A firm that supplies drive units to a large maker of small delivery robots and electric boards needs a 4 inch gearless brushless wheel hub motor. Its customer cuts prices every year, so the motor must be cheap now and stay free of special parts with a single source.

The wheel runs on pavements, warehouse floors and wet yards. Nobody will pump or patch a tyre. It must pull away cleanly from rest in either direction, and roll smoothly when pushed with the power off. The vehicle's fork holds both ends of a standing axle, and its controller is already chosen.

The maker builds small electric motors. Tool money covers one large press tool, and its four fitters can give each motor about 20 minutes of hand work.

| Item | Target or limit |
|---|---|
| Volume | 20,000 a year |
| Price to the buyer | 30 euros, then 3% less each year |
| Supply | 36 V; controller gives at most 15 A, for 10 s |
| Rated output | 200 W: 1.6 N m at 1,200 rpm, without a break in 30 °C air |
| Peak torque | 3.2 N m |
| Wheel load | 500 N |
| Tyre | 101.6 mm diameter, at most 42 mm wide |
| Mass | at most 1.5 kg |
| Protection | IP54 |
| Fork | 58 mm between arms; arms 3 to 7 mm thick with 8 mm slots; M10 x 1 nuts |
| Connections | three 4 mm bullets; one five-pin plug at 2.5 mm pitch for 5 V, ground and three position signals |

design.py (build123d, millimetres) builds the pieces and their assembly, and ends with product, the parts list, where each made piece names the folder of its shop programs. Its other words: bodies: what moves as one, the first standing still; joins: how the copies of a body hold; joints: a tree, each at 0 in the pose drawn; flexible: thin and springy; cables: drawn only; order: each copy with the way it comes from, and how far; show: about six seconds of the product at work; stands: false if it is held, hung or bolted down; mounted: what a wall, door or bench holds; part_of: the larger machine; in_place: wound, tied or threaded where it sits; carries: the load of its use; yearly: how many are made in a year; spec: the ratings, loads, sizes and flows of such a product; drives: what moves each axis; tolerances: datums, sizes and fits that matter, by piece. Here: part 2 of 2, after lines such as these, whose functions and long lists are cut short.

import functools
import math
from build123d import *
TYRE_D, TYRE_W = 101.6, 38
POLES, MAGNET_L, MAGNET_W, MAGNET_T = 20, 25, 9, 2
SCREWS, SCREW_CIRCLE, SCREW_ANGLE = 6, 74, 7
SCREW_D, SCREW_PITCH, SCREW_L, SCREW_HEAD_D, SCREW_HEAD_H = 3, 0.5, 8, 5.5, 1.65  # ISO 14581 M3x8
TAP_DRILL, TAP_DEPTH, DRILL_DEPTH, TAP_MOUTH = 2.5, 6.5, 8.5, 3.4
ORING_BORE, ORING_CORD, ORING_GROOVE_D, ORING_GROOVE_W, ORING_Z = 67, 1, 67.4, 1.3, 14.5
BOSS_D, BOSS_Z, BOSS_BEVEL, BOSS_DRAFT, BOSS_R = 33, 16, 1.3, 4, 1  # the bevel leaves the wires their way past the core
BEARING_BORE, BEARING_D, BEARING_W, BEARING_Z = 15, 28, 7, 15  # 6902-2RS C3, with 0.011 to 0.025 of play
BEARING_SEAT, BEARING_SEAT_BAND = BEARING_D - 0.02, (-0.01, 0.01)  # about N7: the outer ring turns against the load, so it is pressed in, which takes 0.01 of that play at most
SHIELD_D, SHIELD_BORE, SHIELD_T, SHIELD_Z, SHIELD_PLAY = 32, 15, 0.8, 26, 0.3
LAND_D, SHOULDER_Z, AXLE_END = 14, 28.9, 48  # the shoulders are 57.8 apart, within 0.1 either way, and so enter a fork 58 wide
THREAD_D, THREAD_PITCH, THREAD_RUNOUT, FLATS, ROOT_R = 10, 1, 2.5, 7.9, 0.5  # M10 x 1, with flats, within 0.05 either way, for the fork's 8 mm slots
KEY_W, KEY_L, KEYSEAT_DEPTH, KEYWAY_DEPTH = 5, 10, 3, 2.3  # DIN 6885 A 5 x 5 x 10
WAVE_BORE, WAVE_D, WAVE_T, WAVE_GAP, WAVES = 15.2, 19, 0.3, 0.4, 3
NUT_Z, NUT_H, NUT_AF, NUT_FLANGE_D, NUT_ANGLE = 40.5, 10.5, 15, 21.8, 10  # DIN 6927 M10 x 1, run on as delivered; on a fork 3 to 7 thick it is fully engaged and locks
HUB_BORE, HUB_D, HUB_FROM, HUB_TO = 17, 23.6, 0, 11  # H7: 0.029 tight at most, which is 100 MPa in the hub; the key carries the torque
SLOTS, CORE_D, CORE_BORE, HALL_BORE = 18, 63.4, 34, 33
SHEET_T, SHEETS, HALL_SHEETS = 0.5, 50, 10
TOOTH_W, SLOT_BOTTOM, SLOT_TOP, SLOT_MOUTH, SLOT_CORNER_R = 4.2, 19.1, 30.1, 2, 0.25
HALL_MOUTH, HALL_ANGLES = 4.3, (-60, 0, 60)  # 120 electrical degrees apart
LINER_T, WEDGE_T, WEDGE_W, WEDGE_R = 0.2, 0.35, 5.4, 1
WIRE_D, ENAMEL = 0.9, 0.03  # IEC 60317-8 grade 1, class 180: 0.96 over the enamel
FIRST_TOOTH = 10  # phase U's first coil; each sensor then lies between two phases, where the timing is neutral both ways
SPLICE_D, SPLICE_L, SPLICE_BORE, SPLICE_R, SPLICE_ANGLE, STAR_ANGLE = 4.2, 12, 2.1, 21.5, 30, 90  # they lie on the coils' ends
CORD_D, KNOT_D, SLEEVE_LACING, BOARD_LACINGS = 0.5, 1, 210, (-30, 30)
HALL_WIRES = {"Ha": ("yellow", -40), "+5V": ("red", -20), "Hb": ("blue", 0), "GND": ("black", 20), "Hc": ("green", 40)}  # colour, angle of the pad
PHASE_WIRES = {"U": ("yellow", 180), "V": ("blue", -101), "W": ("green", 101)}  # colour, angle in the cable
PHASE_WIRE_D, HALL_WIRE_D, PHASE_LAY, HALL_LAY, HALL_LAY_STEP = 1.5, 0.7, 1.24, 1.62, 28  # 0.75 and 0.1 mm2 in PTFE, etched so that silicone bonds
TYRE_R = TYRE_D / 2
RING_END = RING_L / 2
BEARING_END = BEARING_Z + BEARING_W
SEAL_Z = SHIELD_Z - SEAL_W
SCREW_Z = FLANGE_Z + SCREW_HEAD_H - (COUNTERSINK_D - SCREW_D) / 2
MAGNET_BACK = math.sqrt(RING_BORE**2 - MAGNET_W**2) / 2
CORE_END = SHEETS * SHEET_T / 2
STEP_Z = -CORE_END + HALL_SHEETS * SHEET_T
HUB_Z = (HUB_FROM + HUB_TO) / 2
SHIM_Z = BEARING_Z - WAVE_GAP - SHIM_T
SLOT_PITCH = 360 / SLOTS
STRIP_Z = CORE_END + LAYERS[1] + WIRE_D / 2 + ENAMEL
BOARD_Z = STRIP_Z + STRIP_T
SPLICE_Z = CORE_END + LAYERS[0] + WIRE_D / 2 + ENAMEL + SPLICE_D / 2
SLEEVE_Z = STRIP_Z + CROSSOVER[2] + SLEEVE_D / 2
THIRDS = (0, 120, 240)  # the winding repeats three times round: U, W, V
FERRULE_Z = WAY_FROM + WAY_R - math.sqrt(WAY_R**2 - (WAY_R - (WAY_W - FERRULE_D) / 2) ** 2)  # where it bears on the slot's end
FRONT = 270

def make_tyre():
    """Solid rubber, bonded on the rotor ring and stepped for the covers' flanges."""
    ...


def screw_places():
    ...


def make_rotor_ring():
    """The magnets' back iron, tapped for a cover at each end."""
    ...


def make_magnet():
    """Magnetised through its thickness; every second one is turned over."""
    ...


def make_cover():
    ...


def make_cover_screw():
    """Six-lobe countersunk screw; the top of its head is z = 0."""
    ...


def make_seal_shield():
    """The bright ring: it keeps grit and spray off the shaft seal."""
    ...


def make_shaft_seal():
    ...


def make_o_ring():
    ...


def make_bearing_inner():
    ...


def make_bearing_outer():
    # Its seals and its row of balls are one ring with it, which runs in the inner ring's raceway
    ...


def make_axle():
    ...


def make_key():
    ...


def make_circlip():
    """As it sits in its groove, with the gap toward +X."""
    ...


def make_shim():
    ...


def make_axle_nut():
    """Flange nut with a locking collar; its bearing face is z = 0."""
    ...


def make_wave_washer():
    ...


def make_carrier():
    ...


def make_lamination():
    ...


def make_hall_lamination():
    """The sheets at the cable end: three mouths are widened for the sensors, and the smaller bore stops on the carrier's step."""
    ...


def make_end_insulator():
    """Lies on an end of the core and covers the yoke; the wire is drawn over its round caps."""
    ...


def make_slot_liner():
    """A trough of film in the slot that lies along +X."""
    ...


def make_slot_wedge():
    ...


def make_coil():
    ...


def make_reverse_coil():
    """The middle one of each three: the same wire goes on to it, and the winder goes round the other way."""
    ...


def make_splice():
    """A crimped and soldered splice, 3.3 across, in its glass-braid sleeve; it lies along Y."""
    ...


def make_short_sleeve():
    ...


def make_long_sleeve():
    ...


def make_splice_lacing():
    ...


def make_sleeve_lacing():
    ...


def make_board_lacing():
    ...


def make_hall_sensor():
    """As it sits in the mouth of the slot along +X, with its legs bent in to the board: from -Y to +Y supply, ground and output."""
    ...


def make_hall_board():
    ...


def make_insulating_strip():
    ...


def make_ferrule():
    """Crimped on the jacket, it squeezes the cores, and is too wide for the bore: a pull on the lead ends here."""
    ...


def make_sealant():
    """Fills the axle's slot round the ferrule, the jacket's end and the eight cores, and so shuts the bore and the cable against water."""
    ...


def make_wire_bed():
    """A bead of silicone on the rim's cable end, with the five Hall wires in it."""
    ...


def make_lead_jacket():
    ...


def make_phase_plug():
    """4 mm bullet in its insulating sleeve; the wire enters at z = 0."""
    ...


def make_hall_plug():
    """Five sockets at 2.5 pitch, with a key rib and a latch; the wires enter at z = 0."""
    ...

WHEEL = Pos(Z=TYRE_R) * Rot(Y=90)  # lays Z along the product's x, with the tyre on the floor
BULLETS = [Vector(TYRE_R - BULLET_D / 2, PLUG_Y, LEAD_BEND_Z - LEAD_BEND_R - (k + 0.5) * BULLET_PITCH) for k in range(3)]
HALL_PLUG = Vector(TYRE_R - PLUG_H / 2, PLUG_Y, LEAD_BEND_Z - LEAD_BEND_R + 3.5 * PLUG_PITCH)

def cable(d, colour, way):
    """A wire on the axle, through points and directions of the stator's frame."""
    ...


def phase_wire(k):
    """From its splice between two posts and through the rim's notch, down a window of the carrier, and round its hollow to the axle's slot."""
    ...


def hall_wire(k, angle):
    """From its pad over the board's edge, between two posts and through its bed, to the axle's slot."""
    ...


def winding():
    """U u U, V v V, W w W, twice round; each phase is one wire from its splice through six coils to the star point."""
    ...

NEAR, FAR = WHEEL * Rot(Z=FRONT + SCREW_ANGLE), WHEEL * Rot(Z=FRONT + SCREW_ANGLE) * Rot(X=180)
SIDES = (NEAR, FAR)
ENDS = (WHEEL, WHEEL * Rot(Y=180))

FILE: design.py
IN_SLOTS = [WHEEL * Rot(Z=k * SLOT_PITCH) for k in range(SLOTS)]
FORWARD, REVERSE = [k for k in range(SLOTS) if k % 3 != 1], list(range(1, SLOTS, 3))
SPLICE_ANGLES = [SPLICE_ANGLE + third for third in THIRDS] + [STAR_ANGLE]

if __name__ == "__main__":
    cover, screw, shield, seal, o_ring = make_cover(), make_cover_screw(), make_seal_shield(), make_shaft_seal(), make_o_ring()
    inner, outer, magnet, nut = make_bearing_inner(), make_bearing_outer(), make_magnet(), make_axle_nut()
    sheet, hall_sheet, insulator, liner, wedge = make_lamination(), make_hall_lamination(), make_end_insulator(), make_slot_liner(), make_slot_wedge()
    forward, reverse, splice, sensor, bullet = make_coil(), make_reverse_coil(), make_splice(), make_hall_sensor(), make_phase_plug()
    splice_lacing, board_lacing = make_splice_lacing(), make_board_lacing()
    assembly = Compound(children=[
        WHEEL * make_axle(),  # Axle-1
        *[end * Pos(Z=NUT_Z) * Rot(Z=FRONT + NUT_ANGLE) * nut for end in ENDS],  # Axle nut
        WHEEL * Pos(Z=SHIM_Z) * make_shim(),  # Shim-1
        WHEEL * Pos(Z=BEARING_Z - WAVE_GAP / 2) * make_wave_washer(),  # Wave washer-1
        *[side * Pos(Z=BEARING_Z) * inner for side in SIDES],  # Bearing inner ring
        WHEEL * Pos(HUB_BORE / 2 - KEYSEAT_DEPTH, 0, HUB_Z) * make_key(),  # Key-1
        WHEEL * make_carrier(),  # Carrier-1
        WHEEL * Pos(Z=HUB_TO) * make_circlip(),  # Circlip-1
        *[WHEEL * Pos(Z=STEP_Z - (k + 1) * SHEET_T) * hall_sheet for k in range(HALL_SHEETS)],  # Hall lamination
        *[WHEEL * Pos(Z=STEP_Z + k * SHEET_T) * sheet for k in range(SHEETS - HALL_SHEETS)],  # Lamination
        *[end * Pos(Z=CORE_END) * insulator for end in ENDS],  # End insulator
        *[slot * liner for slot in IN_SLOTS],  # Slot liner
        *[IN_SLOTS[k] * Rot(Z=FIRST_TOOTH) * forward for k in FORWARD],  # Coil
        *[IN_SLOTS[k] * Rot(Z=FIRST_TOOTH) * reverse for k in REVERSE],  # Reverse coil
        *[slot * Pos(X=SLOT_TOP - WEDGE_T) * Rot(Y=90) * wedge for slot in IN_SLOTS],  # Slot wedge
        *[WHEEL * Rot(Z=angle) * Pos(SPLICE_R, 0, SPLICE_Z) * splice for angle in SPLICE_ANGLES],  # Splice
        WHEEL * Pos(Z=SLEEVE_Z) * make_short_sleeve(),  # Short sleeve-1
        WHEEL * Pos(Z=SLEEVE_Z) * make_long_sleeve(),  # Long sleeve-1
        *[WHEEL * Rot(Z=angle) * splice_lacing for angle in SPLICE_ANGLES],  # Splice lacing
        WHEEL * Rot(Z=SLEEVE_LACING) * make_sleeve_lacing(),  # Sleeve lacing-1
        *[WHEEL * Rot(Z=angle) * sensor for angle in HALL_ANGLES],  # Hall sensor
        WHEEL * Pos(Z=-STRIP_Z) * Rot(X=180) * make_insulating_strip(),  # Insulating strip-1
        WHEEL * Pos(Z=-BOARD_Z) * Rot(X=180) * make_hall_board(),  # Hall board-1
        *[WHEEL * Rot(Z=angle) * Rot(X=180) * board_lacing for angle in BOARD_LACINGS],  # Board lacing
        WHEEL * make_wire_bed(),  # Wire bed-1
        WHEEL * make_lead_jacket(),  # Lead jacket-1
        WHEEL * Pos(Z=FERRULE_Z) * make_ferrule(),  # Ferrule-1
        WHEEL * make_sealant(),  # Sealant-1
        *[WHEEL * Pos(place) * Rot(X=-90) * bullet for place in BULLETS],  # Phase plug
        WHEEL * Pos(HALL_PLUG) * Rot(X=-90) * make_hall_plug(),  # Hall plug-1
        WHEEL * make_tyre(),  # Tyre-1
        NEAR * make_rotor_ring(),  # Rotor ring-1
        *[NEAR * Rot(Z=k * 360 / POLES) * Pos(X=MAGNET_BACK - MAGNET_T / 2) * Rot(Z=180 * k) * magnet for k in range(POLES)],  # Magnet
        *[side * cover for side in SIDES],  # Cover
        *[side * Pos(Z=BEARING_Z) * outer for side in SIDES],  # Bearing outer ring
        *[side * Pos(Z=SEAL_Z) * seal for side in SIDES],  # Shaft seal
        *[side * Pos(Z=SHIELD_Z) * shield for side in SIDES],  # Seal shield
        *[side * Pos(Z=ORING_Z) * o_ring for side in SIDES],  # O-ring
        *[side * Pos(place) * Pos(Z=SCREW_Z) * screw for side in SIDES for place in screw_places()],  # Cover screw
    ])


def copies(name, count, first=1):
    return [f"{name}-{k}" for k in range(first, first + count)]


def put(names, way, travel):
    return {"put": [names] if isinstance(names, str) else names, "from": [way, 0, 0], "travel": travel}


def cover_group(n, way):
    """The bearing is pressed in by its outer ring."""
    return {"group": f"cover {n}", "steps": [{"put": [f"Cover-{n}"]}, put([f"Bearing outer ring-{n}", f"Bearing inner ring-{n}"], -way, 15), put(f"O-ring-{n}", -way, 10)]}


def coil_at(angle):
    return coils[round((angle - FIRST_TOOTH) / SLOT_PITCH) % SLOTS]


sheets, hall_sheets = copies("Lamination", SHEETS - HALL_SHEETS), copies("Hall lamination", HALL_SHEETS)
stack = hall_sheets[::-1] + sheets
liners, wedges = copies("Slot liner", SLOTS), copies("Slot wedge", SLOTS)
coils = [f"Coil-{FORWARD.index(k) + 1}" if k in FORWARD else f"Reverse coil-{REVERSE.index(k) + 1}" for k in range(SLOTS)]
magnets, splices, sensors = copies("Magnet", POLES), copies("Splice", len(SPLICE_ANGLES)), copies("Hall sensor", len(HALL_ANGLES))
lacings = {  # what each one is tied round
    **{f"Splice lacing-{k}": [coil_at(angle), f"Splice-{k}"] for k, angle in enumerate(SPLICE_ANGLES, 1)},
    **{f"Board lacing-{k}": [coil_at(angle), "Hall board-1"] for k, angle in enumerate(BOARD_LACINGS, 1)},
    "Sleeve lacing-1": [coil_at(SLEEVE_LACING), "Long sleeve-1"]}
plugs = copies("Phase plug", 3) + ["Hall plug-1"]
bearing = {"bought": "deep-groove ball bearing 6902-2RS C3, 15 x 28 x 7", "material": "bearing steel 100Cr6", "finish": "steel"}
sleeving = {"bought": "varnished glass-braid sleeving 1 x 1.6, class F", "material": "fabric", "finish": "#e6dcc0 plastic"}
cord = {"bought": "round braided polyester lacing cord 0.5, class F", "material": "PET", "finish": "white plastic", "flexible": True, "grams": 0.01}
silicone = {"bought": "neutral-cure silicone sealant", "material": "silicone", "finish": "white rubber"}
tapped = [{"male": False, "d": SCREW_D, "pitch": SCREW_PITCH, "from": [p.X, p.Y, s * RING_END], "to": [p.X, p.Y, s * (RING_END - TAP_DEPTH)]} for s in (1, -1) for p in screw_places()]

product = {
    "name": "4 inch gearless brushless hub motor, 36 V 200 W",
    "yearly": 20000,
    "pieces": {
        "Tyre": {"folder": "tyre", "material": "rubber NR", "finish": "black rubber"},
        "Rotor ring": {"folder": "rotor_ring", "material": "mild steel S235", "finish": "zinc steel", "threads": tapped},
        "Cover": {"folder": "cover", "material": "aluminium A380", "finish": "black paint"},
        "Seal shield": {"folder": "seal_shield", "material": "stainless steel 304", "finish": "polished stainless steel"},
        "Axle": {"folder": "axle", "material": "alloy steel 42CrMo4", "finish": "blackened steel",
                 "threads": [{"male": True, "d": THREAD_D, "pitch": THREAD_PITCH, "from": [0, 0, s * AXLE_END], "to": [0, 0, s * (SHOULDER_Z + THREAD_RUNOUT)]} for s in (1, -1)]},
        "Carrier": {"folder": "carrier", "material": "aluminium A380", "finish": "aluminium"},
        "Lamination": {"folder": "lamination", "material": "electrical steel M400-50A", "finish": "steel"},
        "Hall lamination": {"folder": "hall_lamination", "material": "electrical steel M400-50A", "finish": "steel"},
        "End insulator": {"folder": "end_insulator", "material": "PA6-GF30 V0", "finish": "#e8e4d8 plastic"},
        # Liners, wedges and strip are class F laminate (DMD: polyester film between fleeces)
        "Slot liner": {"folder": "slot_liner", "material": "PET", "finish": "white plastic"},
        "Slot wedge": {"folder": "slot_wedge", "material": "PET", "finish": "black plastic"},
        "Insulating strip": {"folder": "insulating_strip", "material": "PET", "finish": "white plastic"},
        # Enamelled wire, pliable as it is wound and stiff once varnished
        "Coil": {"folder": "coil", "material": "copper", "finish": "copper", "flexible": True},
        "Reverse coil": {"folder": "reverse_coil", "material": "copper", "finish": "copper", "flexible": True},
        "Hall board": {"folder": "hall_board", "material": "FR4", "finish": "green plastic"},
        "Magnet": {"bought": "NdFeB block magnet 25 x 9 x 2, N42SH, nickel plated", "material": "neodymium", "finish": "nickel", "grams": 3.4},
        "Bearing inner ring": {**bearing, "grams": 5},
        "Bearing outer ring": {**bearing, "grams": 11},
        "Shaft seal": {"bought": "shaft seal 14 x 22 x 3, NBR", "material": "rubber NBR", "finish": "black rubber", "grams": 1.5},
        "O-ring": {"bought": f"ORING {ORING_BORE}x{ORING_CORD}", "material": "rubber NBR"},
        "Wave washer": {"bought": "wave spring washer 15.2 x 19 x 0.3, free height 0.8", "material": "spring steel", "finish": "blackened steel", "flexible": True, "grams": 0.2},
        "Shim": {"bought": "DIN 988 shim ring 15 x 21 x 0.5", "material": "steel", "finish": "steel", "grams": 0.7},
        "Key": {"bought": "DIN 6885 A parallel key 5 x 5 x 10", "material": "steel C45", "finish": "steel", "grams": 1.7},
        "Circlip": {"bought": "DIN 471 circlip 17 x 1", "material": "spring steel", "finish": "blackened steel", "flexible": True, "grams": 0.8},
        "Cover screw": {"bought": "ISO 14581 M3 x 8 countersunk six-lobe screw, A2, with thread-locking patch", "material": "stainless steel 304", "finish": "stainless steel", "grams": 0.5,
                        "threads": [{"male": True, "d": SCREW_D, "pitch": SCREW_PITCH, "from": [0, 0, -SCREW_HEAD_H], "to": [0, 0, -SCREW_L]}]},
        "Axle nut": {"bought": "DIN 6927 M10 x 1 flange lock nut", "material": "steel", "finish": "zinc steel", "grams": 11.4,
                     "threads": [{"male": False, "d": THREAD_D, "pitch": THREAD_PITCH, "from": [0, 0, 0], "to": [0, 0, NUT_H - 0.8]}]},
        "Hall sensor": {"bought": "SS41F Hall latch sensor, TO-92S, 5 V", "finish": "black plastic", "grams": 0.1},
        "Splice": {"bought": "crimp splice 3.3 x 8, bore 2.1, 20 A, soldered, in a glass-braid sleeve 4.2 x 12", "material": "copper", "finish": "#e6dcc0 plastic", "grams": 0.6},
        "Short sleeve": {**sleeving, "grams": 0.04},
        "Long sleeve": {**sleeving, "grams": 0.09},
        "Splice lacing": cord, "Sleeve lacing": cord, "Board lacing": cord,
        "Sealant": {**silicone, "grams": 0.7},
        "Wire bed": {**silicone, "grams": 0.3},
        "Lead jacket": {"bought": "motor cable 3 x 0.75 + 5 x 0.1 mm2, etched PTFE cores in a tight silicone jacket of 4.9", "material": "silicone", "finish": "black rubber", "flexible": True, "grams": 4},
        "Ferrule": {"bought": "brass crimp ferrule 6.2 x 3 for a 4.9 cable", "material": "brass", "finish": "brass", "grams": 0.3},
        "Phase plug": {"bought": "4 mm insulated bullet connector, 36 V 20 A", "material": "brass", "finish": "blue plastic", "grams": 1.2},
        "Hall plug": {"bought": "JST SM 5-pin connector, 3 A, for the 5 V supply and the Hall signals", "material": "PA6", "finish": "white plastic", "grams": 1.6},
    },
    "bodies": {
        "axle": ["Axle-1"],
        "wheel": ["Rotor ring-1", "Tyre-1", *magnets, *copies("Cover screw", 2 * SCREWS),
                  *[f"{name}-{n}" for name in ("Cover", "Bearing outer ring", "Shaft seal", "Seal shield", "O-ring") for n in (1, 2)]],
    },
    "joins": [
        ["Tyre-1", "Rotor ring-1", "overmould"],
        *[[magnet, "Rotor ring-1", "glue"] for magnet in magnets],  # a comb spaces them while the glue cures
        # The outer rings are pressed into degreased seats with anaerobic retaining compound (Loctite 648), which holds them when the covers are warm
        *[[f"{a}-{n}", f"Cover-{n}", how] for n in (1, 2) for a, how in (("Bearing outer ring", "press"), ("Shaft seal", "press"), ("Seal shield", "glue"))],
        ["Carrier-1", "Axle-1", "press"], ["Key-1", "Axle-1", "press"], ["Circlip-1", "Axle-1", "snap"],
        *[[a, b, "glue"] for a, b in zip(stack, stack[1:])],  # by the strip's bonding varnish
        *[[sheet, "Carrier-1", "glue"] for sheet in stack],
        ["End insulator-1", stack[-1], "glue"], ["End insulator-2", stack[0], "glue"],
        # The wound stator is dipped in varnish and baked, which binds the coils, and also each liner and wedge to all fifty sheets
        *[[name, "End insulator-2", "glue"] for name in coils],
        *[[name, held, "tie"] for name, bundle in lacings.items() for held in bundle],
        ["Splice lacing-1", "Short sleeve-1", "tie"], ["Splice lacing-2", "Long sleeve-1", "tie"],
        *[join for sensor in sensors for join in ([sensor, sheets[0], "glue"], [sensor, "Hall board-1", "solder"])],
        ["Insulating strip-1", "Hall board-1", "glue"], ["Wire bed-1", "Carrier-1", "glue"],
        ["Ferrule-1", "Lead jacket-1", "crimp"], ["Sealant-1", "Axle-1", "glue"], ["Sealant-1", "Lead jacket-1", "glue"],
    ],
    "tolerances": {"Cover": {"features": [{"at": [BEARING_SEAT / 2, 0, (BOSS_Z + BEARING_END) / 2], "size": list(BEARING_SEAT_BAND)}]}},
    "joints": [{"name": "wheel", "type": "hinge", "on": "axle", "moves": "wheel", "at": [0, 0, TYRE_R], "axis": [1, 0, 0]}],
    "drives": [{"joint": "wheel", "by": ["Lamination-20", "Magnet-1"], "rated": 1.6, "peak": 3.2, "speed": 7200, "brake": False}],
    # Rails, both from the vehicle's controller, whose fuse and stop button cut the supply:
    #   36 V, three-phase bridge, 7 A rated and 15 A peak: bullet plugs, 0.75 mm2 wires U, V, W, splices, six coils a phase, star splice.
    #   5 V, 30 mA: Hall plug, red and black 0.1 mm2 wires, Hall board, three sensors; their outputs return on yellow, blue and green to the Hall inputs.
    "cables": [
        *[cable(PHASE_WIRE_D, f"{colour} plastic", phase_wire(k)) for k, (colour, _) in enumerate(PHASE_WIRES.values())],
        *[cable(HALL_WIRE_D, f"{colour} plastic", hall_wire(k, angle)) for k, (colour, angle) in enumerate(HALL_WIRES.values())],
        *[cable(WIRE_D, "copper", way) for way in winding()],  # each phase is one unbroken wire, of which these are the runs between the coils
    ],
    "order": [
        {"group": "axle", "steps": [
            {"put": ["Axle-1"]}, {"put": ["Key-1", "Ferrule-1"], "from": [0, 0, -1], "travel": 20},
            put("Lead jacket-1", -1, 45),  # cores first; a punch through the slot then crimps the ferrule against the slot's floor
            {"put": ["Sealant-1"], "in_place": "poured"}]},
        {"group": "stator", "steps": [
            {"put": ["Carrier-1"]},
            *[put(sheet, -1, 10) for sheet in hall_sheets],
            *[put(sheet, 1, 30) for sheet in sheets],
            put(liners, 1, 30), put("End insulator-1", 1, 10), put("End insulator-2", -1, 10),
            # Three wires at once: each phase's first group, then its second
            *[{"put": [coils[(tooth + first) % SLOTS]], "in_place": "wound"} for tooth in (0, 1, 2, 9, 10, 11) for first in range(0, SLOTS, 6)],
            put(wedges, 1, 35), put("@axle", -1, 70), put("Circlip-1", 1, 40),
            put(sensors, -1, 15), put("Insulating strip-1", -1, 35), put("Hall board-1", -1, 35),
            put(["Short sleeve-1", "Long sleeve-1"], 1, 35), put(splices, 1, 35),  # the joints are made in the open, over the coils, and then laid down
            *[{"put": [name], "in_place": "tied"} for name in lacings],
            {"put": ["Wire bed-1"], "in_place": "poured"},
            put("Shim-1", 1, 40), put("Wave washer-1", 1, 40)]},
        cover_group(1, 1), cover_group(2, -1),
        {"put": ["Rotor ring-1"]}, {"put": ["Tyre-1"], "in_place": "poured"},  # transfer moulded and cured on the ring
        put(magnets, 1, 35),
        put("@cover 1", 1, 15), put(copies("Cover screw", SCREWS), 1, 12),
        # In a guided press, plain end first: the cover lies in a nest, a collet on the ram grips the cable end's journal, and a guide sleeve
        # of the journal's size, screwed over the solid thread and its land, runs in the bearing before the core reaches the magnets
        put("@stator", -1, 75),
        put("@cover 2", -1, 45), put(copies("Cover screw", SCREWS, SCREWS + 1), -1, 12),
        *[put(f"{name}-{n}", way, 30) for n, way in ((1, 1), (2, -1)) for name in ("Shaft seal", "Seal shield", "Axle nut")],
        {"put": plugs, "from": [0, 1, 0], "travel": 10},
    ],
    "show": [{"move": {"wheel": 720}, "seconds": 3.5}, {"move": {"wheel": 0}, "seconds": 2.5}],
    "carries": [{"on": ["Tyre-1"], "newtons": 500, "way": [0, 0, 1]}],
    "stands": False,
    "mounted": ["Axle-1"],
    "part_of": "electric skateboard or mobile robot",  # whose fork holds both ends of the axle
    "spec": {"grams": 1500, "size": [None, None, TYRE_D], "volts": 36, "watts": 200, "ip": 54, "mates": [["Axle-1", "M10x1"]],
             "loads": [{"joint": "wheel", "newton_metres": 3.2}]},
}
